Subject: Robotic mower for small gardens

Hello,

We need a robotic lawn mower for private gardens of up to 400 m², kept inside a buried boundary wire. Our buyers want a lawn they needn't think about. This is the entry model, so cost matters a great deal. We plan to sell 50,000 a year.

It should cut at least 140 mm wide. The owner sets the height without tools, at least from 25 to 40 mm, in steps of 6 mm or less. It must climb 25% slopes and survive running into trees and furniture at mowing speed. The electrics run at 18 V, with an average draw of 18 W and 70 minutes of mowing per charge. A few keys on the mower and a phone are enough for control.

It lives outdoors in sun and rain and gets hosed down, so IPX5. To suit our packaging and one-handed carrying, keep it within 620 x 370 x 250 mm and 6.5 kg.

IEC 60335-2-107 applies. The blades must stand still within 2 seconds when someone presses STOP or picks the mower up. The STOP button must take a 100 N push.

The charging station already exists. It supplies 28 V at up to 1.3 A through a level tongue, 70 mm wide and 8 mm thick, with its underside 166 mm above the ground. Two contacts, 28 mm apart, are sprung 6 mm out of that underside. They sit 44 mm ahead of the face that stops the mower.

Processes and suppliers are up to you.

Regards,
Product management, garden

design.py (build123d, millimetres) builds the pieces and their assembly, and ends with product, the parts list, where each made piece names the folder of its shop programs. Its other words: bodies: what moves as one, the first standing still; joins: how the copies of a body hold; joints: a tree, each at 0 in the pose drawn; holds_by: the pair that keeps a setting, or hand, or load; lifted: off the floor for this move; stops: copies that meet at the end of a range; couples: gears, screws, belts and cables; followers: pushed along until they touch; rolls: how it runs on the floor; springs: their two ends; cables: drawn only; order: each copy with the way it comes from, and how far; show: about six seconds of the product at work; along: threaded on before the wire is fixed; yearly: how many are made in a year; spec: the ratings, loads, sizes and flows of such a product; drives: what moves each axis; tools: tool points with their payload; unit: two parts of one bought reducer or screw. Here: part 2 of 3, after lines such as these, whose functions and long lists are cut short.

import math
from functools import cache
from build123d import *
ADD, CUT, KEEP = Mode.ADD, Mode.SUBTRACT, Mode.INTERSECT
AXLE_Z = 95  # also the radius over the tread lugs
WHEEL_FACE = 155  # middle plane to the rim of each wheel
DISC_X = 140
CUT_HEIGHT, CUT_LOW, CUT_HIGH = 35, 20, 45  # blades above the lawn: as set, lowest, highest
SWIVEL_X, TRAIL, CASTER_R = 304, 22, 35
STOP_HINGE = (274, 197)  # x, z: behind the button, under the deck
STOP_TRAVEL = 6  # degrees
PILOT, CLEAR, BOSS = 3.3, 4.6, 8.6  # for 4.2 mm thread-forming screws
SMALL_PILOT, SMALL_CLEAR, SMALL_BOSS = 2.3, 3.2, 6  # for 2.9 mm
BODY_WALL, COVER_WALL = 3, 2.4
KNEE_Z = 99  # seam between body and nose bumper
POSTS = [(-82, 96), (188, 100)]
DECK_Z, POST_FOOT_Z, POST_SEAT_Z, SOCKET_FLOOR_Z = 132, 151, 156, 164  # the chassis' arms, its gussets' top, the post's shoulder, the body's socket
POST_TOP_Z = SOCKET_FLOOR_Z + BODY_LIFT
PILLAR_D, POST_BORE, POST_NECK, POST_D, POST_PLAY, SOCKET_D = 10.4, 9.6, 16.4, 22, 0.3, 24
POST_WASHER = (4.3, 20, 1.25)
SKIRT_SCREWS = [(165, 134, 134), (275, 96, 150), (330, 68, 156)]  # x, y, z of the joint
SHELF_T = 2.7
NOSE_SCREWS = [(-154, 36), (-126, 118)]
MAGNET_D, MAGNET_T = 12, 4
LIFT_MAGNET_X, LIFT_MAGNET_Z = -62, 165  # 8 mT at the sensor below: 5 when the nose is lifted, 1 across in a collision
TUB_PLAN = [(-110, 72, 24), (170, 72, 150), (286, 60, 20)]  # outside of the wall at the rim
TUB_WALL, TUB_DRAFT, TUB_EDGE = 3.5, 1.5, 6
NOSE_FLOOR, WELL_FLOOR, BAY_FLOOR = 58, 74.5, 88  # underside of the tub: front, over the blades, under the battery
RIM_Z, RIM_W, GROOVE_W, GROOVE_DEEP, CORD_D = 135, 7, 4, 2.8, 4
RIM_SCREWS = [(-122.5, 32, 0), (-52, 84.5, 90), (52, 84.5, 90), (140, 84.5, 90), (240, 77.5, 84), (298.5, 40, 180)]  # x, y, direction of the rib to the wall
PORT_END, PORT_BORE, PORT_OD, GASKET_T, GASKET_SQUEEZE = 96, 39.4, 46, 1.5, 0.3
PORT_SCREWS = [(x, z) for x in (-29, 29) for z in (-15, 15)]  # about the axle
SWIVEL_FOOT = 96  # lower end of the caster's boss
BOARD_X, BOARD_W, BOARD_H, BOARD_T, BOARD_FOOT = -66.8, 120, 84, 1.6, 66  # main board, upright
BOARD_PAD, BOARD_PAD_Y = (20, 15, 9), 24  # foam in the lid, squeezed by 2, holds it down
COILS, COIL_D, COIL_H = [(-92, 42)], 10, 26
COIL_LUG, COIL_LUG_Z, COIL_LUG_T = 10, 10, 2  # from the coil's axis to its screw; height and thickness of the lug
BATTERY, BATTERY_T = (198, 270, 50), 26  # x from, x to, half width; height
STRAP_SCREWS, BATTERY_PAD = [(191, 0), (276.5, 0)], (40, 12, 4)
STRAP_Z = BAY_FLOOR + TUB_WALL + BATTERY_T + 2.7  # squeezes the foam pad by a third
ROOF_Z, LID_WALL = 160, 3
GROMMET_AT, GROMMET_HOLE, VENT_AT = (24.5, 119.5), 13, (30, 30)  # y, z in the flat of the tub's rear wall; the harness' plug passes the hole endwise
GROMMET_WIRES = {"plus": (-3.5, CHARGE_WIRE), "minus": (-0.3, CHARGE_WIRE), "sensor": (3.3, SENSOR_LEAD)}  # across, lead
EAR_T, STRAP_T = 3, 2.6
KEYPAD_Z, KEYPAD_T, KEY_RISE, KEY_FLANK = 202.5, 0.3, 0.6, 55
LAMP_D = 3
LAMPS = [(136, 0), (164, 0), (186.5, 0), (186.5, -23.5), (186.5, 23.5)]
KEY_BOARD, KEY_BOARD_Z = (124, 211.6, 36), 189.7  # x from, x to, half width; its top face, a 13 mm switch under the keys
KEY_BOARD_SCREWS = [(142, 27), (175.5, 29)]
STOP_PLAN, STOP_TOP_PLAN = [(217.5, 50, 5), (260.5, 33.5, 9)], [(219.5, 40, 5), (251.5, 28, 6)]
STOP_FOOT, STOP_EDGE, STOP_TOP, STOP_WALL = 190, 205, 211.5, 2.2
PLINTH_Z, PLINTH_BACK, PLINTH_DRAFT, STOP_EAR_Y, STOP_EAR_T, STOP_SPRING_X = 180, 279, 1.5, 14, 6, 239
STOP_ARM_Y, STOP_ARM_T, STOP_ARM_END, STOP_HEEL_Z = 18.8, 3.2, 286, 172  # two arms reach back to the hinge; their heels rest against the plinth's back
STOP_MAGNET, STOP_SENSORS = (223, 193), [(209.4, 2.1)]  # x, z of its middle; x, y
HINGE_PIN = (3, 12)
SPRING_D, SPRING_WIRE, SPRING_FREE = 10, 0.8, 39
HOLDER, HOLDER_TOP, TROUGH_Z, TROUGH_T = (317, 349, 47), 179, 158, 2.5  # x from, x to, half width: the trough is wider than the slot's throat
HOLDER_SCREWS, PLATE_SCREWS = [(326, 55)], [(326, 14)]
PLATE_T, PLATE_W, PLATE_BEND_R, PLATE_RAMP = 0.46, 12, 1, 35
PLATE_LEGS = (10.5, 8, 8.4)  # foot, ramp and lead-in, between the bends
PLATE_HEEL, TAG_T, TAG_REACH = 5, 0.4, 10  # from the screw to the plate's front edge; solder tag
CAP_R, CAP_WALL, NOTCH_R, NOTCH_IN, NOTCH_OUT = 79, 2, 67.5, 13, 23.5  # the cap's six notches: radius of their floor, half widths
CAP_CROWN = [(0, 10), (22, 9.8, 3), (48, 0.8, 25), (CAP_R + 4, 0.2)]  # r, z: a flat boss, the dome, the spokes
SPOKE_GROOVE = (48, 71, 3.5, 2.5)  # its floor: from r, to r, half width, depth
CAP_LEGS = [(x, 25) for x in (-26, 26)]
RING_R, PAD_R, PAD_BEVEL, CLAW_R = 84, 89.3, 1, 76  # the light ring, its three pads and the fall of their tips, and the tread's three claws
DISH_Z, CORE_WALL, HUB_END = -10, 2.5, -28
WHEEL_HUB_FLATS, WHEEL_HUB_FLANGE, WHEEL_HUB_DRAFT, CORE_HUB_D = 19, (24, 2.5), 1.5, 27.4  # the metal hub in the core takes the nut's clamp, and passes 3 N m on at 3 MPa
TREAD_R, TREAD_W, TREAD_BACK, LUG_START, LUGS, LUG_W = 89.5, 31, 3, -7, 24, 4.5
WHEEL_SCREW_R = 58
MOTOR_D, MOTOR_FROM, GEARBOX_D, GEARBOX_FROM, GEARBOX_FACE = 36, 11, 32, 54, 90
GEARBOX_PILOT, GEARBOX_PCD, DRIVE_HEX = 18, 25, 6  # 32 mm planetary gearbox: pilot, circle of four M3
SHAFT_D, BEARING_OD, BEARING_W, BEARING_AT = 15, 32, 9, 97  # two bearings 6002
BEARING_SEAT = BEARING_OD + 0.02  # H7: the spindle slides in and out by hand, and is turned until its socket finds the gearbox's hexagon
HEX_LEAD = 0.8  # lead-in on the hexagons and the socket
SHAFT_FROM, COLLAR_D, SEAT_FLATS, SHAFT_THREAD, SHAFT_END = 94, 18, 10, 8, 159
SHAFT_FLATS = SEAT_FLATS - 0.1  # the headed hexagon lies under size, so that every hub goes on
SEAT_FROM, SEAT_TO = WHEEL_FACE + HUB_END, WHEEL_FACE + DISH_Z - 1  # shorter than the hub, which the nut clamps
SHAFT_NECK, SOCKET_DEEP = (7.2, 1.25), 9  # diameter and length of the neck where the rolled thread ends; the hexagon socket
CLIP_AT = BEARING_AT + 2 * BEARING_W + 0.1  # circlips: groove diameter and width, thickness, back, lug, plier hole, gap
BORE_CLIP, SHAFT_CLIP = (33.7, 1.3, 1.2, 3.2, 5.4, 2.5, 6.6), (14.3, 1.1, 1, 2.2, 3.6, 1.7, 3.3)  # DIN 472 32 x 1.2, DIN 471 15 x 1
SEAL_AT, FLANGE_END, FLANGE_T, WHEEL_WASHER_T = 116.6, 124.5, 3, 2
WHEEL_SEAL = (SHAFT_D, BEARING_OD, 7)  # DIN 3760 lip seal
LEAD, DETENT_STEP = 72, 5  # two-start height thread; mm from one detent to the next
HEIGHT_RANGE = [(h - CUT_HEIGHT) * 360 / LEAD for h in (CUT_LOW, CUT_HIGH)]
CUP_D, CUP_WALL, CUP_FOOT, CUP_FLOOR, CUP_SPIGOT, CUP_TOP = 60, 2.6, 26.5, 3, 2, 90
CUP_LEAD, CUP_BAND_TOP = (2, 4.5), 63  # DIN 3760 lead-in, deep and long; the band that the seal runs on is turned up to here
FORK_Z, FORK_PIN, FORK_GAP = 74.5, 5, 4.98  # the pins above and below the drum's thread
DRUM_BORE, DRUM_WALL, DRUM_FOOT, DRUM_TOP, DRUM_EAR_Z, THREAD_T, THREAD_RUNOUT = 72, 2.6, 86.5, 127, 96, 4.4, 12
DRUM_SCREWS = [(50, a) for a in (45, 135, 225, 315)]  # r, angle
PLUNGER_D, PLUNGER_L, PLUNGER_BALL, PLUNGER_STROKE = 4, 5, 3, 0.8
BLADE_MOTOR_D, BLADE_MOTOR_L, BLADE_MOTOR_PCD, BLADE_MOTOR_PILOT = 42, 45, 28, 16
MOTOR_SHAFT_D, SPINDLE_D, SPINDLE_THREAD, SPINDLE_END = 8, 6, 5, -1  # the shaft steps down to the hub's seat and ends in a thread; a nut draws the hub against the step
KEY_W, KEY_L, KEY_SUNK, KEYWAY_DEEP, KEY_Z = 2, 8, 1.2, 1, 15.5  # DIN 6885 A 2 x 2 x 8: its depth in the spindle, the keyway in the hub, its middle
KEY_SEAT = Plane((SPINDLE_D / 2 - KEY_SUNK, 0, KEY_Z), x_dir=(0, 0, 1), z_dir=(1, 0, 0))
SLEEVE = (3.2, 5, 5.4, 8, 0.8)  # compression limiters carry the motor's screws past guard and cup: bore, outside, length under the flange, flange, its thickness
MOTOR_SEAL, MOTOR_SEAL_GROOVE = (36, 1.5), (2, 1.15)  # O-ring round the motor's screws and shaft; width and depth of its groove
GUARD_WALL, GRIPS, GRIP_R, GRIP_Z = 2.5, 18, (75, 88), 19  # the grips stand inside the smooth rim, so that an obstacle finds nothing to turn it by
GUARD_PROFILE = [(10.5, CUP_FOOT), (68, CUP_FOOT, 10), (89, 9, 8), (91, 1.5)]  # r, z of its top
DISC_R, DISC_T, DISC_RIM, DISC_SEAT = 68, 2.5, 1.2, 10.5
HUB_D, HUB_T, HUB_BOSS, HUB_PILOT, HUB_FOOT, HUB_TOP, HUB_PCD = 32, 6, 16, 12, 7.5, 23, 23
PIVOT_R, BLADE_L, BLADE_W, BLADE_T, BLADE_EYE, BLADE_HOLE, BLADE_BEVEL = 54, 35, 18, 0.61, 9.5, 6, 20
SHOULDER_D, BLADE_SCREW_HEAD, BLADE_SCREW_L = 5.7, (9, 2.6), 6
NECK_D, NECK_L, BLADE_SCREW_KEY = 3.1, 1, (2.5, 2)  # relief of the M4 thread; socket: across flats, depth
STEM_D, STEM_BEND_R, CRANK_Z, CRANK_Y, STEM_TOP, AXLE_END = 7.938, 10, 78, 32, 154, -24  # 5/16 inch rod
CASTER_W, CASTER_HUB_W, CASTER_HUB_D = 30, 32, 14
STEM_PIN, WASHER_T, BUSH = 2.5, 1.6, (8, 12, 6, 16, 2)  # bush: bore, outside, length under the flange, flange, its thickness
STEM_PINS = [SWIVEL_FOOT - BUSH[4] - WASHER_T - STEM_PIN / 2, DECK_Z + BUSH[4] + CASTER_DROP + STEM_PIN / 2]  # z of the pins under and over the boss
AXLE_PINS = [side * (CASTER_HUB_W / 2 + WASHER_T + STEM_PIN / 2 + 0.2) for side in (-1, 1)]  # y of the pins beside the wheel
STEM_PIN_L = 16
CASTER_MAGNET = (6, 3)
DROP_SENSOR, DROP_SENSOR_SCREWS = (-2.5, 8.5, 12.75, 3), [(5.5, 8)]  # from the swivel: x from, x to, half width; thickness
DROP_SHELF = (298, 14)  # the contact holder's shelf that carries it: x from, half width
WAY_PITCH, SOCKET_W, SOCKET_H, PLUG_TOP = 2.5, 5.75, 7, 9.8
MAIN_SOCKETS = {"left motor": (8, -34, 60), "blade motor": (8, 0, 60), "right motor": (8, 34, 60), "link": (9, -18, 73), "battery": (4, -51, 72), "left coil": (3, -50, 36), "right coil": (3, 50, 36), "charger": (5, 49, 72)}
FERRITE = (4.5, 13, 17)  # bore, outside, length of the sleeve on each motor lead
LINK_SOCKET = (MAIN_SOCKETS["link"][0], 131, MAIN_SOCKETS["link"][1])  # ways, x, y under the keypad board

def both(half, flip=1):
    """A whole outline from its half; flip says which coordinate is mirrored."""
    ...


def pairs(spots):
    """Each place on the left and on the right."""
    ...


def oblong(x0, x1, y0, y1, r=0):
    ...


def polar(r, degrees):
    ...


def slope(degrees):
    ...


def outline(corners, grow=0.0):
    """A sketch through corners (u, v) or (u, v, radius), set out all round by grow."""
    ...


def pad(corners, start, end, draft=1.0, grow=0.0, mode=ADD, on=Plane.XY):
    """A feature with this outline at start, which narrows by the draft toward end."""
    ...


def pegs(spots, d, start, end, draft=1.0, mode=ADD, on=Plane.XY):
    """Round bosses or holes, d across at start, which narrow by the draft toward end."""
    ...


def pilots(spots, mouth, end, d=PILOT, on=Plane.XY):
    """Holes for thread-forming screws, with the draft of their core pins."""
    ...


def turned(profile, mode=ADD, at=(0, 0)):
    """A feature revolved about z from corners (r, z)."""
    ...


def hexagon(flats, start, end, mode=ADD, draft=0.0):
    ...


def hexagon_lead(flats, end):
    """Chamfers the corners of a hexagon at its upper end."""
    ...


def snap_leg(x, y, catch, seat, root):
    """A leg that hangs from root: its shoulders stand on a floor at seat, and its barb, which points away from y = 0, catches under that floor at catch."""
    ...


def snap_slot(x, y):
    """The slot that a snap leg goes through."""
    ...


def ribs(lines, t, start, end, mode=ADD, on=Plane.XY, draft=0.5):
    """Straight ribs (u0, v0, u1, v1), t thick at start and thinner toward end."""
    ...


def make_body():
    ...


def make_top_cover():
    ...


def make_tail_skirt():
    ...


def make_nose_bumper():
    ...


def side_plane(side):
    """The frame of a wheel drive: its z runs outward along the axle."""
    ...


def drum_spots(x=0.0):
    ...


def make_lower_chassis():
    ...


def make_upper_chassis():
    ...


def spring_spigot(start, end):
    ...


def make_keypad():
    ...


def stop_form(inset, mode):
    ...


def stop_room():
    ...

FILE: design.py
def make_stop_button():
    (hinge_x, hinge_z), (magnet_x, magnet_z), roof = STOP_HINGE, STOP_MAGNET, STOP_TOP - STOP_WALL
    with BuildPart() as button:
        stop_form(0, ADD)
        fillet([e for e in button.edges() if e.bounding_box().min.Z > STOP_EDGE - 0.1 and e.bounding_box().size.Z < 0.1], 1.5)
        add(stop_room(), mode=CUT)
        # the magnet's pocket, whose rim lands on the plinth 3 mm after the switches have opened
        half, r = MAGNET_T / 2 + 0.05, MAGNET_D / 2 + 0.1
        pad(oblong(magnet_x - half - 1.6, magnet_x + half + 1.8, -r - 1.8, r + 1.8), roof + 0.5, PLINTH_Z, 0.55)
        pad(oblong(magnet_x - half, magnet_x + half, -r, r), magnet_z, PLINTH_Z - 1, -0.55, mode=CUT)
        pegs([(0, magnet_z)], 2 * r, magnet_x - half, magnet_x + half, 0, CUT, Plane.YZ)
        pad(oblong(magnet_x - half, magnet_x + half, 2 - r, r - 2), magnet_z, roof - 0.5, 0.55, mode=CUT)
        pressed = Vector(slope(STOP_TRAVEL), 0, 1).normalized()
        split(bisect_by=Plane(Vector(hinge_x, 0, hinge_z) - pressed * (hinge_z - PLINTH_Z), z_dir=pressed))
        spring_spigot(roof + 1, roof - 6)
        heel = PLINTH_BACK - (STOP_FOOT - PLINTH_Z) * slope(PLINTH_DRAFT)
        ribs([(STOP_PLAN[1][0] - 1.5, y, STOP_ARM_END, y) for y in (-STOP_ARM_Y, STOP_ARM_Y)], STOP_ARM_T, STOP_FOOT, hinge_z + 4, draft=0.55)
        ribs([(heel, y, STOP_ARM_END, y) for y in (-STOP_ARM_Y, STOP_ARM_Y)], STOP_ARM_T, STOP_FOOT, STOP_HEEL_Z, draft=PLINTH_DRAFT)
        pad([(hinge_x + 3, hinge_z + 5), (STOP_ARM_END + 1, hinge_z - 3), (STOP_ARM_END + 1, hinge_z + 5)], -30, 30, 0, mode=CUT, on=Plane.XZ)
        pegs([STOP_HINGE], HINGE_PIN[0] + 0.25, -30, 30, 0, CUT, Plane.XZ)
    return button.part


def make_body_post():
    """A sleeve with a shoulder that the body rests on; it is stretched over its pillar."""
    bore, neck, seat, top = POST_BORE / 2, POST_NECK / 2, POST_SEAT_Z - POST_FOOT_Z, POST_TOP_Z - POST_FOOT_Z
    with BuildPart() as post:
        turned([(bore + 0.8, 0), (POST_D / 2, 0, 1), (POST_D / 2, seat), (neck, seat), (neck, top - 2), (neck - 1.2, top), (bore, top), (bore, 0.8)])
    return post.part


def make_cable_plug():
    """It is squeezed in the wall's hole and round each lead, and is threaded onto the leads before their ends are crimped; the wall's outside is z = 0."""
    neck, top, under = GROMMET_HOLE / 2 + 0.4, -0.15, 0.15 - TUB_WALL
    with BuildPart() as plug:
        turned([(0, 2), (neck + 1.6, 2, 0.8), (neck + 1.6, top), (neck, top), (neck, under), (neck + 1.2, under), (neck + 1.2, under - 0.6), (neck - 1, under - 2.6), (0, under - 2.6)])
        for across, d in GROMMET_WIRES.values():
            pegs([(0, across)], d - 0.3, 2, under - 2.6, 0, CUT)
    return plug.part


def make_battery_strap():
    (front, _), (back, _) = STRAP_SCREWS
    with BuildPart() as strap:
        pad(oblong(front - 6, back + 5, -10, 10, 4), 0, STRAP_T, 1)
        ribs([(front - 1, y, back, y) for y in (-8, 8)], 2, 2, 8)
        pegs(STRAP_SCREWS, CLEAR, -1, 4, 0, CUT)
    return strap.part


def drop_sensor_screws():
    return [(SWIVEL_X + x, y) for x, y in pairs(DROP_SENSOR_SCREWS)]


def make_contact_holder():
    (front, back, half), (shelf, wide), under = HOLDER, DROP_SHELF, TROUGH_Z - TROUGH_T
    with BuildPart() as holder:
        pad(oblong(front, back, -half, half, 4), DECK_Z, HOLDER_TOP, 0.6)
        x, y = HOLDER_SCREWS[0]
        pad(oblong(x - 7, x + 7, -y - 7, y + 7, 5), DECK_Z, DECK_Z + EAR_T)
        pad(oblong(shelf, front + 2, -wide, wide, 2), under, TROUGH_Z)
        pad(oblong(front, back, -half, half, 4), DECK_Z - 1, under, 0.6, -2.4, CUT)
        pad(oblong(front - 2, front + 5, -wide, wide), under, DECK_Z - 1, -3, mode=CUT)  # the wall is open under the shelf
        pad(oblong(front + 3, back + 6, 3.2 - half, half - 3.2, 1.5), TROUGH_Z, HOLDER_TOP + 1, -0.6, mode=CUT)
        ribs([(front + 12, 0, back - 1, 0)], 2, TROUGH_Z - 1, TROUGH_Z + 3)  # parts the two plates
        pad(oblong(front - 2, front + 5, -4, 4), TROUGH_Z + 2, HOLDER_TOP + 1, -1, mode=CUT)  # for the lead
        pegs(pairs(PLATE_SCREWS), SMALL_BOSS + 0.3, TROUGH_Z - 1, TROUGH_Z - 11)
        pilots(pairs(PLATE_SCREWS), TROUGH_Z, TROUGH_Z - 12, SMALL_PILOT)
        pegs(drop_sensor_screws(), SMALL_BOSS + 0.3, TROUGH_Z - 1, TROUGH_Z - 8)
        pilots(drop_sensor_screws(), TROUGH_Z, TROUGH_Z - 9, SMALL_PILOT)
        pegs(pairs(HOLDER_SCREWS), CLEAR, DECK_Z - 1, DECK_Z + 4, 0, CUT)
    return holder.part


def make_charging_plate():
    """A bridge that stands on both its ends, for the station's sprung contact to ride on; the screw is at the origin."""
    foot, ramp, lead = PLATE_LEGS
    middle_r, up, down = PLATE_BEND_R + PLATE_T / 2, Vector(polar(1, PLATE_RAMP)), Vector(polar(1, -PLATE_RAMP))
    first, second = middle_r * slope(PLATE_RAMP / 2), middle_r * slope(PLATE_RAMP)
    heel = Vector(-PLATE_HEEL, PLATE_T / 2)
    knee = heel + Vector(foot + first, 0)
    hump = knee + up * (first + ramp + second)
    with BuildPart() as plate:
        with BuildSketch(Plane.XZ):
            with BuildLine():
                FilletPolyline(heel, knee, hump, hump + down * (second + lead), radius=middle_r)
            trace(line_width=PLATE_T)
        extrude(amount=PLATE_W / 2, both=True)
        pegs([(0, 0)], SMALL_CLEAR, -1, 1, 0, CUT)
    return plate.part


def make_main_board():
    with BuildPart() as board:
        pad(oblong(-BOARD_W / 2, BOARD_W / 2, 0, BOARD_H, 2), 0, BOARD_T, 0)
    return board.part


def make_keypad_board():
    front, back, half = KEY_BOARD
    with BuildPart() as board:
        pad(oblong(front, back, -half, half, 2), 0, BOARD_T, 0)
        pegs(pairs(KEY_BOARD_SCREWS), SMALL_CLEAR, 0, BOARD_T, 0, CUT)
    return board.part


# ================================================================ drive wheels
def spun(corners, count, first=0.0):
    """An outline that is drawn along +x, repeated round the axis."""
    return [[(*tuple(Vector(p[0], p[1]).rotate(Axis.Z, first + k * 360 / count))[:2], *p[2:]) for p in corners] for k in range(count)]


def notch(depth_r, inner, outer):
    """A notch with sloping flanks, inner and outer being its half widths at its floor and 8 further out."""
    return both([(depth_r, inner, 2), (depth_r + 20, inner + (outer - inner) * 2.5)])


def cap_form(depth):
    """The cap's show face as a solid, or the room that lies so far under it."""
    start, end, half, deep = SPOKE_GROOVE
    with BuildPart() as form:
        turned([*((p[0], p[1] - depth, *p[2:]) for p in CAP_CROWN), (CAP_R + 4, -30), (0, -30)])
        groove = [(-deep, both([(start, half, 1.5), (end, half, 0.8)])), (10 - deep, both([(start - 17, half + 8.5, 9), (end + 9, half + 9, 2)]))]  # it flares out into the dome
        hollow = [(-1.3, both([(NOTCH_R - 2, 10, 3), (CAP_R + 8, 22)])), (1.4, both([(NOTCH_R - 17, 10, 4), (CAP_R + 8, 32)]))]  # it falls toward the notch
        for sections, first in ((groove, 0), (hollow, 30)):
            for k in range(6):
                loft([Pos(0, 0, z - depth) * outline(spun(plan, 6, first)[k], depth * 0.4) for z, plan in sections], ruled=True, mode=CUT)
    return form.part


@cache
def make_wheel_cap():
    with BuildPart() as room:
        add(cap_form(CAP_WALL))
        add([snap_leg(x, y, DISH_Z - CORE_WALL, DISH_Z, 9) for x, y in pairs(CAP_LEGS)], mode=CUT)
    with BuildPart() as cap:
        add(cap_form(0))
        with BuildSketch(Plane.XY.offset(-20)):
            Circle(CAP_R)
            add([outline(n) for n in spun(notch(NOTCH_R, NOTCH_IN, NOTCH_OUT), 6, 30)], mode=CUT)
        extrude(amount=35, mode=KEEP)
        add(room.part, mode=CUT)
    return cap.part


def dish(grow, floor):
    """The core's notched dish, which the cap closes."""
    with BuildPart() as form:
        pegs([(0, 0)], 2 * (CAP_R + grow), 1, floor, 0.6)
        for n in spun(notch(NOTCH_R, NOTCH_IN, NOTCH_OUT), 6, 30):
            pad(n, 1.5, floor - 1, -0.6, -grow, CUT)
    return form.part


def ring_pads():
    return spun(both([(NOTCH_R + 5, 33), (PAD_R + 3, 14)]), 3, 90)


def tread_claws():
    return spun(notch(CLAW_R, NOTCH_IN - 1, NOTCH_OUT + 3), 3, 30)


def wheel_screws():
    return [polar(WHEEL_SCREW_R, a) for a in (90, 210, 330)]


def wheel_hub_form():
    """The hub's outside: a hexagon that drives the core, and a flange that keeps the core against the washer."""
    flange, thick = WHEEL_HUB_FLANGE
    with BuildPart() as form:
        pegs([(0, 0)], flange, HUB_END, HUB_END + thick, WHEEL_HUB_DRAFT)
        hexagon(WHEEL_HUB_FLATS, HUB_END + thick, DISH_Z, draft=WHEEL_HUB_DRAFT)
    return form.part


def make_wheel_hub():
    with BuildPart() as hub:
        add(wheel_hub_form())
        hexagon(SEAT_FLATS + 0.06, HUB_END, DISH_Z, CUT)
    return hub.part


def over_ring():
    """What lies before the ring's face, which falls away over the pads' tips."""
    with BuildPart() as room:
        turned([(0, 0), (RING_R + 0.3, 0), (PAD_R + 0.3, -PAD_BEVEL), (PAD_R + 40, -PAD_BEVEL), (PAD_R + 40, 40), (0, 40)])
    return room.part


@cache
def make_wheel_core():
    under, back = DISH_Z - CORE_WALL, TREAD_BACK - TREAD_W
    with BuildPart() as core:
        with BuildSketch(Plane.XY.offset(-CORE_WALL)):
            Circle(RING_R)
            add([outline(n) for n in ring_pads()])
            add([outline(n) for n in tread_claws()], mode=CUT)
            Circle(PAD_R, mode=KEEP)
        extrude(amount=CORE_WALL)
        add(dish(2.8, under))
        add(over_ring(), mode=CUT)
        add(dish(0.55, DISH_Z), mode=CUT)
        pegs([(0, 0)], CORE_HUB_D, DISH_Z, HUB_END, 0.6)
        ribs([(*polar(CORE_HUB_D / 2 - 1, a), *polar(CAP_R + 1, a)) for a in range(0, 360, 60)], 2, under + 1, back + 0.5)
        ribs([(*polar(CORE_HUB_D / 2 - 1, a), *polar(WHEEL_SCREW_R, a)) for a in (90, 210, 330)], 2, under + 1, under - 10)
        pegs(wheel_screws(), BOSS + 0.4, under + 1, back, 0.6)
        pilots(wheel_screws(), back, under)
        for x, y in pairs(CAP_LEGS):
            pad(snap_slot(x, y), under, DISH_Z + 1, 0, mode=CUT)
        add(wheel_hub_form(), mode=CUT)
    return core.part


def tread_room(grow=0.0):
    floor = TREAD_BACK - TREAD_W - grow
    with BuildPart() as room:
        pegs([(0, 0)], 2 * (RING_R + 0.4 + grow), 1, floor, 0.6)
        for claw in tread_claws():
            pad(claw, 1.5, floor - 1, -0.6, -0.4 - grow, CUT)
    return room.part


def claw_pockets():
    """They core out the claws from behind."""
    with BuildPart() as pockets:
        for pocket in spun(both([(CLAW_R + 3.6, 10, 1), (TREAD_R - 4, 15, 1)]), 3, 30):
            pad(pocket, -TREAD_W, -3.5, 1)
    return pockets.part


@cache
def make_tread():
    with BuildPart() as tread:
        turned([(0, -0.3), (TREAD_R - 0.6, -0.3, 1.2), (TREAD_R, LUG_START), (TREAD_R - 0.4, -TREAD_W, 2), (0, -TREAD_W)])
        for lug in spun(both([(TREAD_R - 2, LUG_W / 2 + 0.8), (AXLE_Z, LUG_W / 2 - 0.5)]), LUGS):
            pad(lug, LUG_START, 2.5 - TREAD_W, 0.6)
        add(tread_room(), mode=CUT)
        for seat in ring_pads():
            pad(seat, -CORE_WALL, 1, 0, 0.3, CUT)
        add(claw_pockets(), mode=CUT)
        pegs([(0, 0)], 44, -TREAD_W, TREAD_BACK - TREAD_W, 0, CUT)
        pegs(wheel_screws(), CLEAR, -TREAD_W, TREAD_BACK - TREAD_W, 0, CUT)
    return tread.part


# ================================================================ wheel drives
def gearbox_screws():
    return [polar(GEARBOX_PCD / 2, a) for a in (45, 135, 225, 315)]


def make_motor_flange():
    seat, top = BEARING_SEAT / 2, PORT_END + FLANGE_T
    plate = oblong(-36.5, 36.5, -25, 25, 9)
    with BuildPart() as flange:
        pad(plate, PORT_END, PORT_END + 11)
        pad(plate, top, PORT_END + 12, -1, -2.6, CUT)
        turned([(0, GEARBOX_FACE), (18.6, GEARBOX_FACE), (19.4, GEARBOX_FACE + 1), (19.55, PORT_END), (19.4, PORT_END + 1), (19.1, FLANGE_END), (0, FLANGE_END)])
        ribs([(-35, 0, 35, 0), (0, -23.5, 0, 23.5)], 2.2, top - 1, PORT_END + 10)
        turned([(0, GEARBOX_FACE), (GEARBOX_PILOT / 2 + 0.05, GEARBOX_FACE), (GEARBOX_PILOT / 2 + 0.05, GEARBOX_FACE + 3), (14.4, GEARBOX_FACE + 3), (14.5, BEARING_AT), (seat, BEARING_AT), (seat, FLANGE_END - 0.8), (seat + 0.5, FLANGE_END), (0, FLANGE_END)], CUT)
        pegs([(0, 0)], BORE_CLIP[0], CLIP_AT, CLIP_AT + BORE_CLIP[1], 0, CUT)
        pegs(gearbox_screws(), 5.7, GEARBOX_FACE + 3, BEARING_AT, -0.6, CUT)
        pegs(gearbox_screws(), 3.3, GEARBOX_FACE, GEARBOX_FACE + 3, 0, CUT)
        pegs(PORT_SCREWS, CLEAR, PORT_END, top, 0, CUT)
    return flange.part


def make_motor_gasket():
    with BuildPart() as gasket:
        with BuildSketch():
            Circle(PORT_OD / 2 + 1)
            Circle(PORT_BORE / 2, mode=CUT)
        extrude(amount=GASKET_T)
    return gasket.part


def make_wheel_shaft():
    journal, thread, neck = SHAFT_D / 2 + 0.005, SHAFT_THREAD / 2, SHAFT_NECK[0] / 2
    with BuildPart() as shaft:
        turned([(0, SHAFT_FROM), (COLLAR_D / 2, SHAFT_FROM), (COLLAR_D / 2, BEARING_AT), (journal, BEARING_AT), (journal, SEAT_FROM - 1.2), (journal - 0.5, SEAT_FROM), (neck, SEAT_FROM),
                (neck, SEAT_TO + SHAFT_NECK[1]), (thread, SEAT_TO + SHAFT_NECK[1]), (thread, SHAFT_END - 0.8), (thread - 0.8, SHAFT_END), (0, SHAFT_END)])
        turned(oblong(SHAFT_CLIP[0] / 2, SHAFT_D, CLIP_AT, CLIP_AT + SHAFT_CLIP[1]), CUT)
        hexagon(SHAFT_FLATS, SEAT_FROM, SEAT_TO)  # drives the wheel
        hexagon_lead(SHAFT_FLATS, SEAT_TO)
        hexagon(DRIVE_HEX + 0.1, SHAFT_FROM, SHAFT_FROM + SOCKET_DEEP, CUT)  # takes the gearbox's output
        pegs([(0, 0)], DRIVE_HEX + 2 * HEX_LEAD, SHAFT_FROM, SHAFT_FROM + HEX_LEAD, 45, CUT)
    return shaft.part


# ================================================================ cutting unit
def thread_band(start, end, inner, outer, below, above):
    """A band along the drum's thread between two angles, from below to above its middle line."""
    mid = (inner + outer) / 2
    with BuildPart() as band:
        with BuildLine():
            Helix(LEAD, (end - start) * LEAD / 360, mid)
        with BuildSketch(Plane.XZ):
            with Locations((mid, (above - below) / 2)):
                Rectangle(outer - inner, above + below)
        sweep(is_frenet=True)
    return Pos(0, 0, CUT_HEIGHT + FORK_Z + start * LEAD / 360) * Rot(0, 0, start) * band.part


THREAD_FROM, THREAD_TO = HEIGHT_RANGE[0] - THREAD_RUNOUT, HEIGHT_RANGE[1] + THREAD_RUNOUT


def under_thread(outer):
    """What lies under the drum's two threads."""
    ramp = thread_band(THREAD_FROM, THREAD_TO, CUP_D / 2 - 2, outer, 50, 0)
    return [ramp, Rot(0, 0, 180) * ramp]


@cache
def make_height_drum():
    bore, outer, crest = DRUM_BORE / 2, DRUM_BORE / 2 + DRUM_WALL, CUP_D / 2 + 0.2
    with BuildPart() as lower_room:  # under the threads the bore widens downward
        pegs([(0, 0)], DRUM_BORE + 0.9, DRUM_FOOT - 1, DRUM_TOP + 1, 0.6)
        add(Compound(under_thread(bore + 1.5)), mode=KEEP)
    with BuildPart() as upper_room:
        pegs([(0, 0)], DRUM_BORE + 0.8, DRUM_TOP + 1, DRUM_FOOT - 1, 0.6)
        add(under_thread(bore + 1.5), mode=CUT)
    with BuildPart() as thread:
        add(thread_band(THREAD_FROM, THREAD_TO, crest, bore + 1.2, THREAD_T / 2, THREAD_T / 2))
        apex = CUP_D / 2 + PLUNGER_STROKE - 0.1 - PLUNGER_BALL / 2 + PLUNGER_BALL / 2 / math.sin(math.radians(50))
        for height in range(CUT_LOW, CUT_HIGH + 1, DETENT_STEP):  # detents
            pad(spun(both([(apex, 0), (apex - 2, 2 * slope(50))]), 1, (height - CUT_HEIGHT) * 360 / LEAD)[0], DRUM_FOOT, DRUM_TOP, 0, mode=CUT)
        wall = spun(oblong(crest, bore + 1, -FORK_PIN / 2, -FORK_PIN / 2 - 3), 1, HEIGHT_RANGE[0])[0]  # the stop at the lowest cut
        pad(wall, CUT_LOW + FORK_Z, CUT_LOW + FORK_Z + 8, 0.6)
    with BuildPart() as drum:
        turned([(0, DRUM_FOOT), (outer + 0.3, DRUM_FOOT), (outer + 0.45, DRUM_EAR_Z), (outer + 0.1, DRUM_TOP), (0, DRUM_TOP)])
        for r, a in DRUM_SCREWS:
            pad(spun(both([(bore - 3, 11), (r + 6, 6, 4.5)]), 1, a)[0], DRUM_EAR_Z, DRUM_EAR_Z + EAR_T)
            ribs([(p[0], p[1], q[0], q[1]) for p, q in (spun([(bore - 1, v * 1.3), (r - 2, v)], 1, a)[0] for v in (-6.2, 6.2))], 2, DRUM_EAR_Z + 1, DRUM_EAR_Z + 10)
        add([upper_room.part, *lower_room.solids()], mode=CUT)
        add([thread.part, Rot(0, 0, 180) * thread.part])
        pegs(drum_spots(), CLEAR, DRUM_EAR_Z, DRUM_EAR_Z + EAR_T, 0, CUT)
    return drum.part


def blade_motor_screws():
    return [polar(BLADE_MOTOR_PCD / 2, a) for a in (45, 135, 225, 315)]


def cup_room():
    r, floor = CUP_D / 2 - CUP_WALL, CUP_FOOT + CUP_FLOOR
    with BuildPart() as room:
        turned([(0, floor), (r - 0.35, floor, 2), (r + 0.3, CUP_TOP), (0, CUP_TOP)])
        turned(oblong(MOTOR_SEAL[0] / 2 - 0.1, MOTOR_SEAL[0] / 2 - 0.1 + MOTOR_SEAL_GROOVE[0], floor - MOTOR_SEAL_GROOVE[1], floor + 1))
    return room.part


def make_motor_cup():
    r, floor, pilot = CUP_D / 2, CUP_FOOT + CUP_FLOOR, BLADE_MOTOR_PILOT / 2 + 0.08
    with BuildPart() as cup:
        turned([(pilot, CUP_FOOT - CUP_SPIGOT), (10.4, CUP_FOOT - CUP_SPIGOT), (10.4, CUP_FOOT), (r - CUP_LEAD[0], CUP_FOOT), (r, CUP_FOOT + CUP_LEAD[1]), (r, CUP_TOP), (pilot, CUP_TOP)])
        add(cup_room(), mode=CUT)
        for side in (-1, 1):
            pegs([(0, FORK_Z + dz) for dz in (-FORK_GAP, FORK_GAP)], FORK_PIN, side * (r - 1), side * (r + 5), 0.6, on=Plane.YZ)
            pegs([(0, FORK_Z)], PLUNGER_D - 0.04, side * (r + 1), side * (r - 5), 0, CUT, Plane.YZ)
            pegs([(0, FORK_Z)], PLUNGER_D + 0.7, side * (r + 1), side * (r - 1), 0, CUT, Plane.YZ)
        pegs(blade_motor_screws(), SLEEVE[1] + 0.2, CUP_FOOT, floor, 0, CUT)
    return cup.part

def make_blade_guard():
    under = [(10.5, CUP_FOOT - GUARD_WALL), (67.1, CUP_FOOT - GUARD_WALL, 7.5), (86.8, 7.6, 5.5), (88.5, 1.5)]
    with BuildPart() as guard:
        turned([(0, CUP_FOOT), *GUARD_PROFILE[1:], (0, under[-1][1])])
        ribs([(*polar(GRIP_R[0], a), *polar(GRIP_R[1], a)) for a in range(0, 360, 360 // GRIPS)], 2.2, 8, GRIP_Z, draft=1)  # for the fingers that set the height
        turned([(0, under[0][1]), *under[1:], (0, under[-1][1])], CUT)
        pegs([(0, 0)], 2 * under[0][0], CUP_FOOT - GUARD_WALL, CUP_FOOT, 0, CUT)
        turned([(26, CUP_FOOT - 1), (27.8, CUP_FOOT - 1), (27.7, 20.8), (26.1, 20.8)])  # labyrinth
        pegs(blade_motor_screws(), SLEEVE[1] - 0.08, CUP_FOOT - GUARD_WALL, CUP_FOOT, 0, CUT)
    return guard.part


def pivots():
    return [polar(PIVOT_R, a) for a in (0, 120, 240)]


def hub_screws():
    return [polar(HUB_PCD / 2, a) for a in (60, 180, 300)]


def make_blade_disc():
    top, bore = DISC_RIM + DISC_T, HUB_PILOT / 2 + 0.06
    with BuildPart() as disc:
        turned([(bore, DISC_SEAT - DISC_T), (22, DISC_SEAT - DISC_T, 6), (44, DISC_RIM, 8), (DISC_R, DISC_RIM), (DISC_R - 0.1, top + 3), (DISC_R - 1.9, top + 3), (DISC_R - 2, top), (44.4, top, 5.5), (22.4, DISC_SEAT, 8.5), (bore, DISC_SEAT)])
        turned([(21.6, DISC_SEAT - 1.5), (23.6, DISC_SEAT - 1.5), (23.4, 22), (21.8, 22)])  # labyrinth
        pegs(pivots(), 10, top - 1, DISC_RIM + 9)
        pegs(pivots(), 4.98, DISC_RIM, DISC_RIM + 7.2, 0, CUT)
        pegs(hub_screws(), 4.4, DISC_SEAT - DISC_T, DISC_SEAT, 0, CUT)
    return disc.part


def make_disc_hub():
    bore, flange, boss, pilot = SPINDLE_D / 2, HUB_D / 2, HUB_BOSS / 2, HUB_PILOT / 2
    with BuildPart() as hub:
        turned([(bore, HUB_FOOT), (pilot - 0.5, HUB_FOOT), (pilot, HUB_FOOT + 0.5), (pilot, DISC_SEAT), (flange, DISC_SEAT), (flange, DISC_SEAT + HUB_T), (boss, DISC_SEAT + HUB_T), (boss, HUB_TOP - 0.5), (boss - 0.5, HUB_TOP), (bore + 0.4, HUB_TOP), (bore, HUB_TOP - 0.4)])
        pegs(hub_screws(), 4, DISC_SEAT, DISC_SEAT + HUB_T, 0, CUT)
        pad(oblong(0, bore + KEYWAY_DEEP, -KEY_W / 2, KEY_W / 2), HUB_FOOT, HUB_TOP, 0, mode=CUT)
    return hub.part


def make_blade():
    """A razor blade, ground on both edges so that the disc can run either way; its eye is at the origin."""
    with BuildPart() as blade:
        pad(both([(BLADE_W / 2, 0), (BLADE_W / 2 - BLADE_T / slope(BLADE_BEVEL), BLADE_T)], 0), -BLADE_EYE, BLADE_L - BLADE_EYE, 0, on=Plane.YZ)
        pegs([(0, 0)], BLADE_HOLE, 0, BLADE_T, 0, CUT)
    return blade.part


def make_blade_screw():
    """An M4 screw with a shoulder that the blade swings on."""
    (head, tall), (flats, deep), neck, tip = BLADE_SCREW_HEAD, BLADE_SCREW_KEY, -DISC_RIM - NECK_L, -DISC_RIM - BLADE_SCREW_L
    with BuildPart() as screw:
        turned([(0, tall), (head / 2 - 0.8, tall), (head / 2, tall - 0.8), (head / 2, 0), (SHOULDER_D / 2, 0), (SHOULDER_D / 2, -DISC_RIM), (NECK_D / 2, -DISC_RIM), (NECK_D / 2, neck), (2, neck), (2, tip), (0, tip)])
        hexagon(flats, tall - deep, tall, CUT)
    return screw.part


# ================================================================ caster
def make_caster_stem():
    """One rod: the swivel, a crank round the wheel, and the axle."""
    with BuildPart() as stem:
        with BuildLine():
            FilletPolyline((0, 0, STEM_TOP), (0, 0, CRANK_Z), (0, CRANK_Y, CRANK_Z), (TRAIL, CRANK_Y, CASTER_R), (TRAIL, AXLE_END, CASTER_R), radius=STEM_BEND_R)
        with BuildSketch(Plane.XY.offset(STEM_TOP)):
            Circle(STEM_D / 2)
        sweep()
        pegs([(0, z) for z in STEM_PINS], STEM_PIN, -6, 6, 0, CUT, Plane.XZ)  # each hole lies in the neutral plane of the bending
        pegs([(y, CASTER_R) for y in AXLE_PINS], STEM_PIN, TRAIL - 6, TRAIL + 6, 0, CUT, Plane.YZ)
        r, floor = CASTER_MAGNET[0] / 2 + 0.05, STEM_TOP - CASTER_MAGNET[1]
        turned([(0, STEM_TOP), (r, STEM_TOP), (r, floor), (0, floor - r * slope(31))], CUT)  # for the magnet
    return stem.part


def make_caster_wheel():
    half, hub = CASTER_W / 2, CASTER_HUB_W / 2
    side = [(4.1, 1.5), (4.24, hub), (CASTER_HUB_D / 2, hub), (CASTER_HUB_D / 2 + 0.3, 1.5), (CASTER_R - 4.2, 1.5), (CASTER_R - 4, half), (CASTER_R - 1.2, half, 1.5), (CASTER_R, 1.5)]
    with BuildPart() as wheel:
        turned([*side, *((p[0], -p[1], *p[2:]) for p in side[::-1])])
        for end in (2 - half, half - 2):
            ribs([(*polar(6, a), *polar(CASTER_R - 3, a)) for a in range(0, 360, 60)], 2, 0, end)
    return wheel.part


def make_stop_spring():
    """The room that the coil takes as fitted."""
    with BuildPart() as spring:
        with BuildSketch():
            Circle(SPRING_D / 2)
            Circle(SPRING_D / 2 - SPRING_WIRE, mode=CUT)
        extrude(amount=STOP_TOP - STOP_WALL - PLINTH_Z)
    return spring.part


# ================================================================ standard parts
def ring(bore, outside, start, end):
    with BuildPart() as part:
        turned(oblong(bore / 2, outside / 2, start, end))
    return part.part


def make_pan_screw(d, length, head, tall, point=0.0):
    """ISO 7045, or with a point a thread-forming screw."""
    tip = [(d / 10, -length), (d / 2, point - length)] if point else [(0.38 * d, -length), (d / 2, 0.12 * d - length)]
    with BuildPart() as screw:
        turned([(0, -length), *tip, (d / 2, 0), (head / 2, 0), (head / 2, 0.5 * tall), (0.31 * head, tall), (0, tall)])
        ribs([(-0.27 * head, 0, 0.27 * head, 0), (0, -0.27 * head, 0, 0.27 * head)], d / 4, tall, 0.45 * tall, CUT, draft=4)
    return screw.part


def make_cap_screw():
    """ISO 4762 M3 x 8."""
    with BuildPart() as screw:
        turned([(0, -8), (1.15, -8), (1.5, -7.6), (1.5, 0), (2.75, 0), (2.75, 2.7), (2.5, 3), (0, 3)])
        hexagon(2.5, 1.4, 3, CUT)
    return screw.part


def make_key():
    """DIN 6885 A, on the floor of its keyway."""
    with BuildPart() as key:
        with BuildSketch():
            SlotOverall(KEY_L, KEY_W)
        extrude(amount=KEY_W)
        chamfer(key.edges().filter_by(Plane.XY), 0.2)
    return key.part


def make_wheel_nut():
    """ISO 7040 M8."""
    with BuildPart() as nut:
        hexagon(13, 0, 9.2)
        turned([(4, 0), (6.5, 0), (7.6, 0.8), (7.6, 6), (6.1, 6.8), (5.2, 9.2), (4, 9.2)], KEEP)
    return nut.part


def make_spindle_nut():
    """ISO 7040 M5."""
    with BuildPart() as nut:
        hexagon(8, 0, 6.2)
        turned([(2.5, 0), (4, 0), (4.7, 0.5), (4.7, 4.2), (3.75, 4.7), (3.2, 6.2), (2.5, 6.2)], KEEP)
    return nut.part


def make_slug(d, length, edge):
    """A magnet, a light pipe or a patch."""
    with BuildPart() as slug:
        pegs([(0, 0)], d, 0, length, 0)
        chamfer(slug.edges().filter_by(GeomType.CIRCLE), edge)
    return slug.part


def make_spring_pin(d, length):
    """ISO 8752, about its middle."""
    with BuildPart() as pin:
        Cylinder(d / 2, length)
        chamfer(pin.edges().filter_by(GeomType.CIRCLE), 0.5, d / 10)
        Cylinder(0.3 * d, length, mode=CUT)
        pad(oblong(-0.06 * d, 0.06 * d, -d, 0), -length, length, 0, mode=CUT)
    return pin.part


def make_hinge_pin():
    """ISO 8741, with its grooved half below z = 0; the ridges beside the grooves, 3.2 across, are left off"""
    d, length = HINGE_PIN
    with BuildPart() as pin:
        Cylinder(d / 2, length)
        chamfer(pin.edges().filter_by(GeomType.CIRCLE), 0.3)
        for groove in spun(both([(0.38 * d, 0), (0.6 * d, 0.22 * d)]), 3, 90):
            pad(groove, 0, -length, 0, mode=CUT)
    return pin.part


def make_bore_circlip():
    """DIN 472, sprung into its groove."""
    groove, _, thick, back, lug, eye, gap = BORE_CLIP
    outer = groove / 2
    reach, across = outer - lug + eye, gap / 2 + eye
    turn = math.asin(across / reach)
    with BuildPart() as clip:
        with BuildSketch():
            Circle(outer + back)
            with Locations((0, -0.2 * back)):
                Circle(outer - 0.8 * back, mode=CUT)
            with Locations(Rot(0, 0, math.degrees(turn)) * Pos(-gap / 4, -outer)):
                Rectangle(2 * eye + gap / 2, 2 * lug)
            mirror(about=Plane.YZ)
            Circle(outer, mode=KEEP)
            Rectangle(gap, 2 * outer, align=(Align.CENTER, Align.MAX), mode=CUT)
        extrude(amount=thick)
        pegs([(side * across, -reach * math.cos(turn)) for side in (-1, 1)], eye, 0, thick, 0, CUT)
    return clip.part


def make_shaft_circlip():
    """DIN 471, sprung into its groove."""
    groove, _, thick, back, lug, eye, gap = SHAFT_CLIP
    inner, across = groove / 2, gap / 2 + eye
    with BuildPart() as clip:
        with BuildSketch():
            with Locations((0, 0.2 * back)):
                Circle(inner + 0.8 * back)
            with Locations((-across, -0.6 * inner), (across, -0.6 * inner)):
                Rectangle(2 * eye, inner + lug, align=(Align.CENTER, Align.MAX))
            Circle(inner + lug, mode=KEEP)
            Circle(inner, mode=CUT)
            Rectangle(gap, inner + 2 * lug, align=(Align.CENTER, Align.MAX), mode=CUT)
        extrude(amount=thick)
        pegs([(side * across, -math.sqrt((inner + lug - eye) ** 2 - across**2)) for side in (-1, 1)], eye, 0, thick, 0, CUT)
    return clip.part


def make_o_ring(bore, cord):
    with BuildPart() as o_ring:
        Torus((bore + cord) / 2, cord / 2)
    return o_ring.part


def make_foam_pad(length, width, thick):
    with BuildPart() as foam:
        pad(oblong(-length / 2, length / 2, -width / 2, width / 2), 0, thick, 0)
    return foam.part


def make_bush(bore, outside, length, flange, thick):
    with BuildPart() as bush:
        turned([(bore / 2, -length), (outside / 2 - 0.4, -length), (outside / 2, 0.4 - length), (outside / 2, 0), (flange / 2, 0), (flange / 2, thick), (bore / 2, thick)])
    return bush.part


def make_lip_seal(shaft, outside, width):
    """DIN 3760 A, with its rubber case 0.2 over size. Its closed side is on z = 0; the open side faces the wet, so that water presses the lip shut."""
    r, room = shaft / 2, (outside + 0.2 - shaft) / 2
    case = [(0.93, 0), (1, 0.1), (1, 0.9), (0.93, 1), (0.76, 1), (0.72, 0.95), (0.72, 0.28)]
    lip = [(0.3, 0.28), (0.25, 0.42), (0.4, 0.62), (0.36, 0.88), (0.23, 0.95), (0, 0.72), (0.2, 0.28), (0.22, 0)]
    with BuildPart() as seal:
        turned([*((r + a * room, b * width) for a, b in case), *((r + a * width, b * width) for a, b in lip)])
    return seal.part


def make_sealing_cord():
    line = outline(both(TUB_PLAN), GROOVE_W / 2).outer_wire()
    with BuildPart() as cord:
        with BuildSketch(Plane(line @ 0, z_dir=line % 0)):
            Circle(CORD_D / 2)
        sweep(path=line)
    return cord.part


def make_solder_tag():
    with BuildPart() as tag:
        pegs([(0, 0)], 6, 0, TAG_T, 0)
        pad(oblong(0, TAG_REACH, -1.5, 1.5, 1), 0, TAG_T, 0)
        pegs([(0, 0)], SMALL_CLEAR, 0, TAG_T, 0, CUT)
    return tag.part


def make_plunger():
    """Press-in ball plunger; its nose is on z = 0."""
    with BuildPart() as plunger:
        turned([(0, -PLUNGER_L), (PLUNGER_D / 2 - 0.3, -PLUNGER_L), (PLUNGER_D / 2, 0.5 - PLUNGER_L), (PLUNGER_D / 2, -1), (2.3, -1), (2.3, 0), (0, 0)])
        pegs([(0, 0)], PLUNGER_BALL + 0.06, 0, 0.6 - PLUNGER_L, 0, CUT)
    return plunger.part


def make_plunger_ball():
    with BuildPart() as ball:
        with Locations((0, 0, PLUNGER_STROKE - 0.1 - PLUNGER_BALL / 2)):
            Sphere(PLUNGER_BALL / 2)
    return ball.part


# ================================================================ motors, battery and connectors
def make_wheel_stator():
    r, start, end = MOTOR_D / 2, MOTOR_FROM, GEARBOX_FROM
    with BuildPart() as stator:
        turned([(0, start), (r, start, 1.5), (r, end, 1), (2.05, end), (2.05, end - 4), (9.5, end - 4), (9.5, start + 6), (2.05, start + 6), (2.05, start + 2), (0, start + 2)])
    return stator.part


def make_wheel_rotor():
    with BuildPart() as rotor:
        pegs([(0, 0)], 4, MOTOR_FROM + 2.1, GEARBOX_FROM + 6, 0)
        pegs([(0, 0)], 18, MOTOR_FROM + 7, GEARBOX_FROM - 5, 0)
    return rotor.part


def make_gearbox():
    r, pilot, start, face = GEARBOX_D / 2, GEARBOX_PILOT / 2, GEARBOX_FROM, GEARBOX_FACE
    with BuildPart() as gearbox:
        turned([(2.5, start), (r, start), (r, face), (pilot, face), (pilot, face + 2), (4.03, face + 2), (4.03, face - 8), (13, face - 8), (13, start + 3), (2.5, start + 3)])
        pegs(gearbox_screws(), 3, face, face - 7, 0, CUT)
    return gearbox.part


def make_gearbox_output():
    with BuildPart() as output:
        pegs([(0, 0)], 25, GEARBOX_FROM + 6.2, GEARBOX_FACE - 8.1, 0)  # the three planet stages
        pegs([(0, 0)], 8, GEARBOX_FACE - 9, SHAFT_FROM - 0.5, 0)
        hexagon(DRIVE_HEX, SHAFT_FROM - 1, SHAFT_FROM + SOCKET_DEEP - 1)
        hexagon_lead(DRIVE_HEX, SHAFT_FROM + SOCKET_DEEP - 1)
    return output.part


def make_blade_stator():
    r, pilot, bore, face = BLADE_MOTOR_D / 2, BLADE_MOTOR_PILOT / 2, MOTOR_SHAFT_D / 2 + 0.03, CUP_FOOT + CUP_FLOOR
    top = face + BLADE_MOTOR_L
    with BuildPart() as stator:
        turned([(bore, face - 2.5), (pilot, face - 2.5), (pilot, face), (r, face, 0.8), (r, top, 2), (0, top), (0, top - 2), (bore, top - 2), (bore, top - 7), (11.5, top - 7), (11.5, face + 7), (bore, face + 7)])
        pegs(blade_motor_screws(), 3, face, face + 6, 0, CUT)
    return stator.part


def make_blade_rotor():
    face, thread, seat = CUP_FOOT + CUP_FLOOR, SPINDLE_THREAD / 2, SPINDLE_D / 2 - 0.01
    top = face + BLADE_MOTOR_L - 2.1
    with BuildPart() as rotor:
        turned([(0, SPINDLE_END), (thread - 0.5, SPINDLE_END), (thread, SPINDLE_END + 0.5), (thread, HUB_FOOT + 0.5), (seat, HUB_FOOT + 1), (seat, HUB_TOP), (MOTOR_SHAFT_D / 2, HUB_TOP), (MOTOR_SHAFT_D / 2, top), (0, top)])
        pegs([(0, 0)], 22, face + 7.1, face + BLADE_MOTOR_L - 8, 0)
        with BuildSketch(KEY_SEAT):
            SlotOverall(KEY_L, KEY_W - 0.02)
        extrude(amount=KEY_W, mode=CUT)
    return rotor.part


def make_battery():
    front, back, half = BATTERY
    with BuildPart() as battery:
        pad(oblong(front, back, -half, half, 3), 0, BATTERY_T, 0)
        fillet(battery.edges().group_by(Axis.Z)[-1], 2)
        ribs([(front + 5, y, back - 5, y) for y in (-36, -18, 18, 36)], 2.4, BATTERY_T, BATTERY_T - 1, CUT, draft=30)  # over the cells
    return battery.part


def make_drop_sensor():
    """A potted Hall switch, with its sensing point on the z axis and a fixing flange beside it."""
    front, back, half, thick = DROP_SENSOR
    with BuildPart() as sensor:
        pad(oblong(front, back, -half, half, 1), 0, thick, 0)
        pegs(pairs(DROP_SENSOR_SCREWS), SMALL_CLEAR, 0, thick, 0, CUT)
    return sensor.part


def make_pickup_coil():
    r = COIL_D / 2
    with BuildPart() as coil:
        turned([(0, 0), (r - 0.5, 0), (r, 0.5), (r, COIL_H - 3), (r - 1.5, COIL_H - 3), (r - 1.5, COIL_H), (0, COIL_H)])
        pad(oblong(0, COIL_LUG + 3.3, -3.3, 3.3, 3), COIL_LUG_Z, COIL_LUG_Z + COIL_LUG_T, 0)
        pegs([(COIL_LUG, 0)], SMALL_CLEAR, COIL_LUG_Z, COIL_LUG_Z + COIL_LUG_T, 0, CUT)
    return coil.part


def socket_plan(ways, inset=0.0):
    half = (ways + 1) * WAY_PITCH / 2 - inset
    return oblong(-half, half, 2.35 - SOCKET_W + inset, 2.35 - inset)


def plug_keys(ways):
    return [(side * (ways - 1) * WAY_PITCH / 2, 1, side * (ways - 1) * WAY_PITCH / 2, 2.35) for side in (-1, 1)]


def make_socket(ways):
    with BuildPart() as socket:
        pad(socket_plan(ways), 0, SOCKET_H, 0)
        pad(socket_plan(ways, 0.8), 2, SOCKET_H, 0, mode=CUT)
        ribs(plug_keys(ways), 1.2, 3, SOCKET_H, CUT, draft=0)
    return socket.part


def make_plug(ways):
    with BuildPart() as plug:
        pad(socket_plan(ways, 0.785), 2, PLUG_TOP, 0)  # a friction fit
        ribs(plug_keys(ways), 1, 3.5, PLUG_TOP, draft=0)
    return plug.part


# ================================================================ places
OVER = Rot(180, 0, 0)
SIDES = {"left": -1, "right": 1}
DRIVES = [side_plane(side).location for side in SIDES.values()]
WHEELS = [drive * Pos(0, 0, WHEEL_FACE) for drive in DRIVES]
CUTTER = Pos(DISC_X, 0, CUT_HEIGHT)
BLADES = [CUTTER * Rot(0, 0, 120 * k) * Pos(PIVOT_R, 0) for k in range(3)]
PLUNGERS = [CUTTER * Pos(side * CUP_D / 2, 0, FORK_Z) * Rot(0, 90 * side, 0) for side in (-1, 1)]
CASTER = Pos(SWIVEL_X + TRAIL, 0, CASTER_R) * Rot(-90, 0, 0)
MAIN_BOARD = Plane((BOARD_X, 0, BOARD_FOOT), x_dir=(0, 1, 0), z_dir=(1, 0, 0)).location
BATTERY_Z = BAY_FLOOR + TUB_WALL
GROMMET = Pos(TUB_PLAN[-1][0] - (RIM_Z - GROMMET_AT[1]) * slope(TUB_DRAFT), *GROMMET_AT) * Rot(0, 90 + TUB_DRAFT, 0)
SLEEVES = [CUTTER * Pos(x, y, CUP_FOOT + CUP_FLOOR - SLEEVE[2]) * OVER for x, y in blade_motor_screws()]
PLATES = [Pos(x, y, TROUGH_Z) for x, y in pairs(PLATE_SCREWS)]
PICKUPS = [Pos(x, y, NOSE_FLOOR + TUB_WALL) * Rot(0, 0, -math.copysign(90, y)) for x, y in pairs(COILS)]
CONNECTORS = {name: (ways, MAIN_BOARD * Pos(u, v, BOARD_T)) for name, (ways, u, v) in MAIN_SOCKETS.items()}
CONNECTORS["keypad"] = (LINK_SOCKET[0], Pos(*LINK_SOCKET[1:], KEY_BOARD_Z - BOARD_T) * Rot(0, 0, 90) * OVER)
SCREWS = {
    "drum": [Pos(x, y, DRUM_EAR_Z + EAR_T) for x, y in drum_spots(DISC_X)],
    **{f"{name} port": [drive * Pos(u, v, PORT_END + FLANGE_T) for u, v in PORT_SCREWS] for name, drive in zip(SIDES, DRIVES)},
    **{f"{name} tread": [wheel * Pos(u, v, -TREAD_W) * OVER for u, v in wheel_screws()] for name, wheel in zip(SIDES, WHEELS)},
    "strap": [Pos(x, y, STRAP_Z + STRAP_T) for x, y in STRAP_SCREWS],
    "rim": [Pos(x, y, RIM_Z + LID_WALL) for x, y, _ in pairs(RIM_SCREWS)],
    "holder": [Pos(x, y, DECK_Z + EAR_T) for x, y in pairs(HOLDER_SCREWS)],
    "skirt": [Pos(x, y, z - SHELF_T) * OVER for x, y, z in pairs(SKIRT_SCREWS)],
    "nose": [Pos(x, y, KNEE_Z - BODY_WALL) * OVER for x, y in pairs(NOSE_SCREWS)],
    "post": [Pos(x, y, POST_TOP_Z + POST_WASHER[2]) for x, y in pairs(POSTS)],
}
SMALL_SCREWS = [*(Pos(x, y, KEY_BOARD_Z - BOARD_T) * OVER for x, y in pairs(KEY_BOARD_SCREWS)), *(plate * Pos(0, 0, PLATE_T + TAG_T) for plate in PLATES),
                *(coil * Pos(COIL_LUG, 0, COIL_LUG_Z + COIL_LUG_T) for coil in PICKUPS), *(Pos(x, y, TROUGH_Z + DROP_SENSOR[3]) for x, y in drop_sensor_screws())]
BEARINGS = [drive * Pos(0, 0, BEARING_AT + k * BEARING_W) for drive in DRIVES for k in (0, 1)]
STEM_WASHERS = [Pos(SWIVEL_X, 0, SWIVEL_FOOT - BUSH[4] - WASHER_T), CASTER * OVER * Pos(0, 0, CASTER_HUB_W / 2 + 0.1), CASTER * Pos(0, 0, CASTER_HUB_W / 2 + 0.1)]
SPRING_PINS = [*(Pos(SWIVEL_X, 0, z) * Rot(90, 0, 0) for z in STEM_PINS), *(Pos(SWIVEL_X + TRAIL, y, CASTER_R) * Rot(0, 90, 0) for y in AXLE_PINS)]


WAYS = {"Motor": 8, "Link": 9, "Battery": 4, "Coil": 3, "Charger": 5}


def connectors(ways):
    return [place for count, place in CONNECTORS.values() if count == ways]


if __name__ == "__main__":
    screw, small_screw, cap_screw = make_pan_screw(4.2, 16, 8, 3.5, 3.4), make_pan_screw(2.9, 9.5, 5.5, 2.4, 2.3), make_cap_screw()
    motor_screw, disc_screw = make_pan_screw(3, 10, 5.6, 2.4), make_pan_screw(4, 8, 8, 3.1)
    post, plate, tag, light_pipe, coil = make_body_post(), make_charging_plate(), make_solder_tag(), make_slug(LAMP_D, 11, 0.3), make_pickup_coil()
    flange, gasket, shaft, wheel_seal = make_motor_flange(), make_motor_gasket(), make_wheel_shaft(), make_lip_seal(*WHEEL_SEAL)
    stator, rotor, gearbox, output = make_wheel_stator(), make_wheel_rotor(), make_gearbox(), make_gearbox_output()
    inner_ring, outer_ring = ring(SHAFT_D, 20.4, 0, BEARING_W), ring(20.5, BEARING_OD, 0, BEARING_W)
    core, tread, cap, nut, wheel_washer = make_wheel_core(), make_tread(), make_wheel_cap(), make_wheel_nut(), ring(8.4, 24, 0, WHEEL_WASHER_T)
    blade, blade_screw, insert, plunger, ball = make_blade(), make_blade_screw(), ring(4, 5, -BLADE_SCREW_L, 0), make_plunger(), make_plunger_ball()
    bush, washer, spring_pin, hinge_pin = make_bush(*BUSH), ring(8.4, 16, 0, WASHER_T), make_spring_pin(STEM_PIN, STEM_PIN_L), make_hinge_pin()
    ferrite, magnet, bore_clip, shaft_clip = ring(*FERRITE[:2], 0, FERRITE[2]), make_slug(MAGNET_D, MAGNET_T, 0.2), make_bore_circlip(), make_shaft_circlip()
    hub, sleeve, post_washer, board_pad = make_wheel_hub(), make_bush(*SLEEVE), ring(*POST_WASHER[:2], 0, POST_WASHER[2]), make_foam_pad(*BOARD_PAD)
    socket, plug = ({ways: make(ways) for ways in WAYS.values()} for make in (make_socket, make_plug))
    assembly = Compound(children=[
        Location() * make_lower_chassis(),  # Lower chassis-1
        Location() * make_upper_chassis(),  # Upper chassis-1
        Location() * make_body(),  # Body-1
        Location() * make_top_cover(),  # Top cover-1
        Location() * make_tail_skirt(),  # Tail skirt-1
        Location() * make_nose_bumper(),  # Nose bumper-1
        *[Pos(x, y, POST_FOOT_Z) * post for x, y in pairs(POSTS)],  # Body post
        *[Pos(x, y, POST_TOP_Z) * post_washer for x, y in pairs(POSTS)],  # Post washer
        Pos(LIFT_MAGNET_X, 0, LIFT_MAGNET_Z) * magnet,  # Lift magnet-1
        Pos(0, 0, RIM_Z - GROOVE_DEEP / 2) * make_sealing_cord(),  # Sealing cord-1
        GROMMET * make_cable_plug(),  # Cable plug-1
        Pos(*VENT_AT, ROOF_Z) * make_slug(12, 0.4, 0.1),  # Vent membrane-1
        *[place * screw for places in SCREWS.values() for place in places],  # Screw
        *[place * small_screw for place in SMALL_SCREWS],  # Small screw
        Location() * make_keypad(),  # Keypad-1
        Pos(0, 0, KEY_BOARD_Z - BOARD_T) * make_keypad_board(),  # Keypad board-1
        *[Pos(x, y, KEYPAD_Z + KEY_RISE - 11) * light_pipe for x, y in LAMPS],  # Light pipe
        Location() * make_stop_button(),  # Stop button-1
        Pos(STOP_SPRING_X, 0, PLINTH_Z) * make_stop_spring(),  # Stop spring-1
        Pos(STOP_MAGNET[0] - MAGNET_T / 2, 0, STOP_MAGNET[1]) * Rot(0, 90, 0) * magnet,  # Stop magnet-1
        *[Pos(STOP_HINGE[0], side * (STOP_EAR_Y + STOP_EAR_T / 2), STOP_HINGE[1]) * Rot(-90 * side, 0, 0) * hinge_pin for side in (-1, 1)],  # Hinge pin
        MAIN_BOARD * make_main_board(),  # Main board-1
        *[Pos(BOARD_X + BOARD_T / 2, y, ROOF_Z - LID_WALL) * Rot(0, 0, 90) * OVER * board_pad for y in (-BOARD_PAD_Y, BOARD_PAD_Y)],  # Board pad
        *[place * socket[8] for place in connectors(8)],  # Motor socket
        *[place * plug[8] for place in connectors(8)],  # Motor plug
        *[place * Pos(0, 0, PLUG_TOP + 2) * ferrite for place in connectors(8)],  # Ferrite sleeve
        *[place * socket[9] for place in connectors(9)],  # Link socket
        *[place * plug[9] for place in connectors(9)],  # Link plug
        *[place * socket[4] for place in connectors(4)],  # Battery socket
        *[place * plug[4] for place in connectors(4)],  # Battery plug
        *[place * socket[3] for place in connectors(3)],  # Coil socket
        *[place * plug[3] for place in connectors(3)],  # Coil plug
        *[place * socket[5] for place in connectors(5)],  # Charger socket
        *[place * plug[5] for place in connectors(5)],  # Charger plug
        *[place * coil for place in PICKUPS],  # Pickup coil
        Pos(0, 0, BATTERY_Z) * make_battery(),  # Battery-1
        Pos(sum(BATTERY[:2]) / 2, 0, BATTERY_Z + BATTERY_T) * make_foam_pad(*BATTERY_PAD),  # Battery pad-1
        Pos(0, 0, STRAP_Z) * make_battery_strap(),  # Battery strap-1
        Location() * make_contact_holder(),  # Contact holder-1
        *[place * plate for place in PLATES],  # Charging plate
        *[place * Pos(0, 0, PLATE_T) * Rot(0, 0, -90 * side) * tag for place, side in zip(PLATES, (-1, 1))],  # Solder tag
        Pos(SWIVEL_X, 0, TROUGH_Z) * make_drop_sensor(),  # Drop sensor-1
        *[drive * stator for drive in DRIVES],  # Wheel motor stator
        *[drive * rotor for drive in DRIVES],  # Wheel motor rotor
        *[drive * gearbox for drive in DRIVES],  # Gearbox
        *[drive * output for drive in DRIVES],  # Gearbox output
        *[drive * flange for drive in DRIVES],  # Motor flange
        *[drive * Pos(u, v, GEARBOX_FACE + FLANGE_T) * cap_screw for drive in DRIVES for u, v in gearbox_screws()],  # Gearbox screw
        *[drive * Pos(0, 0, PORT_END - GASKET_T) * gasket for drive in DRIVES],  # Motor gasket
        *[drive * shaft for drive in DRIVES],  # Wheel shaft
        *[place * inner_ring for place in BEARINGS],  # Bearing inner ring
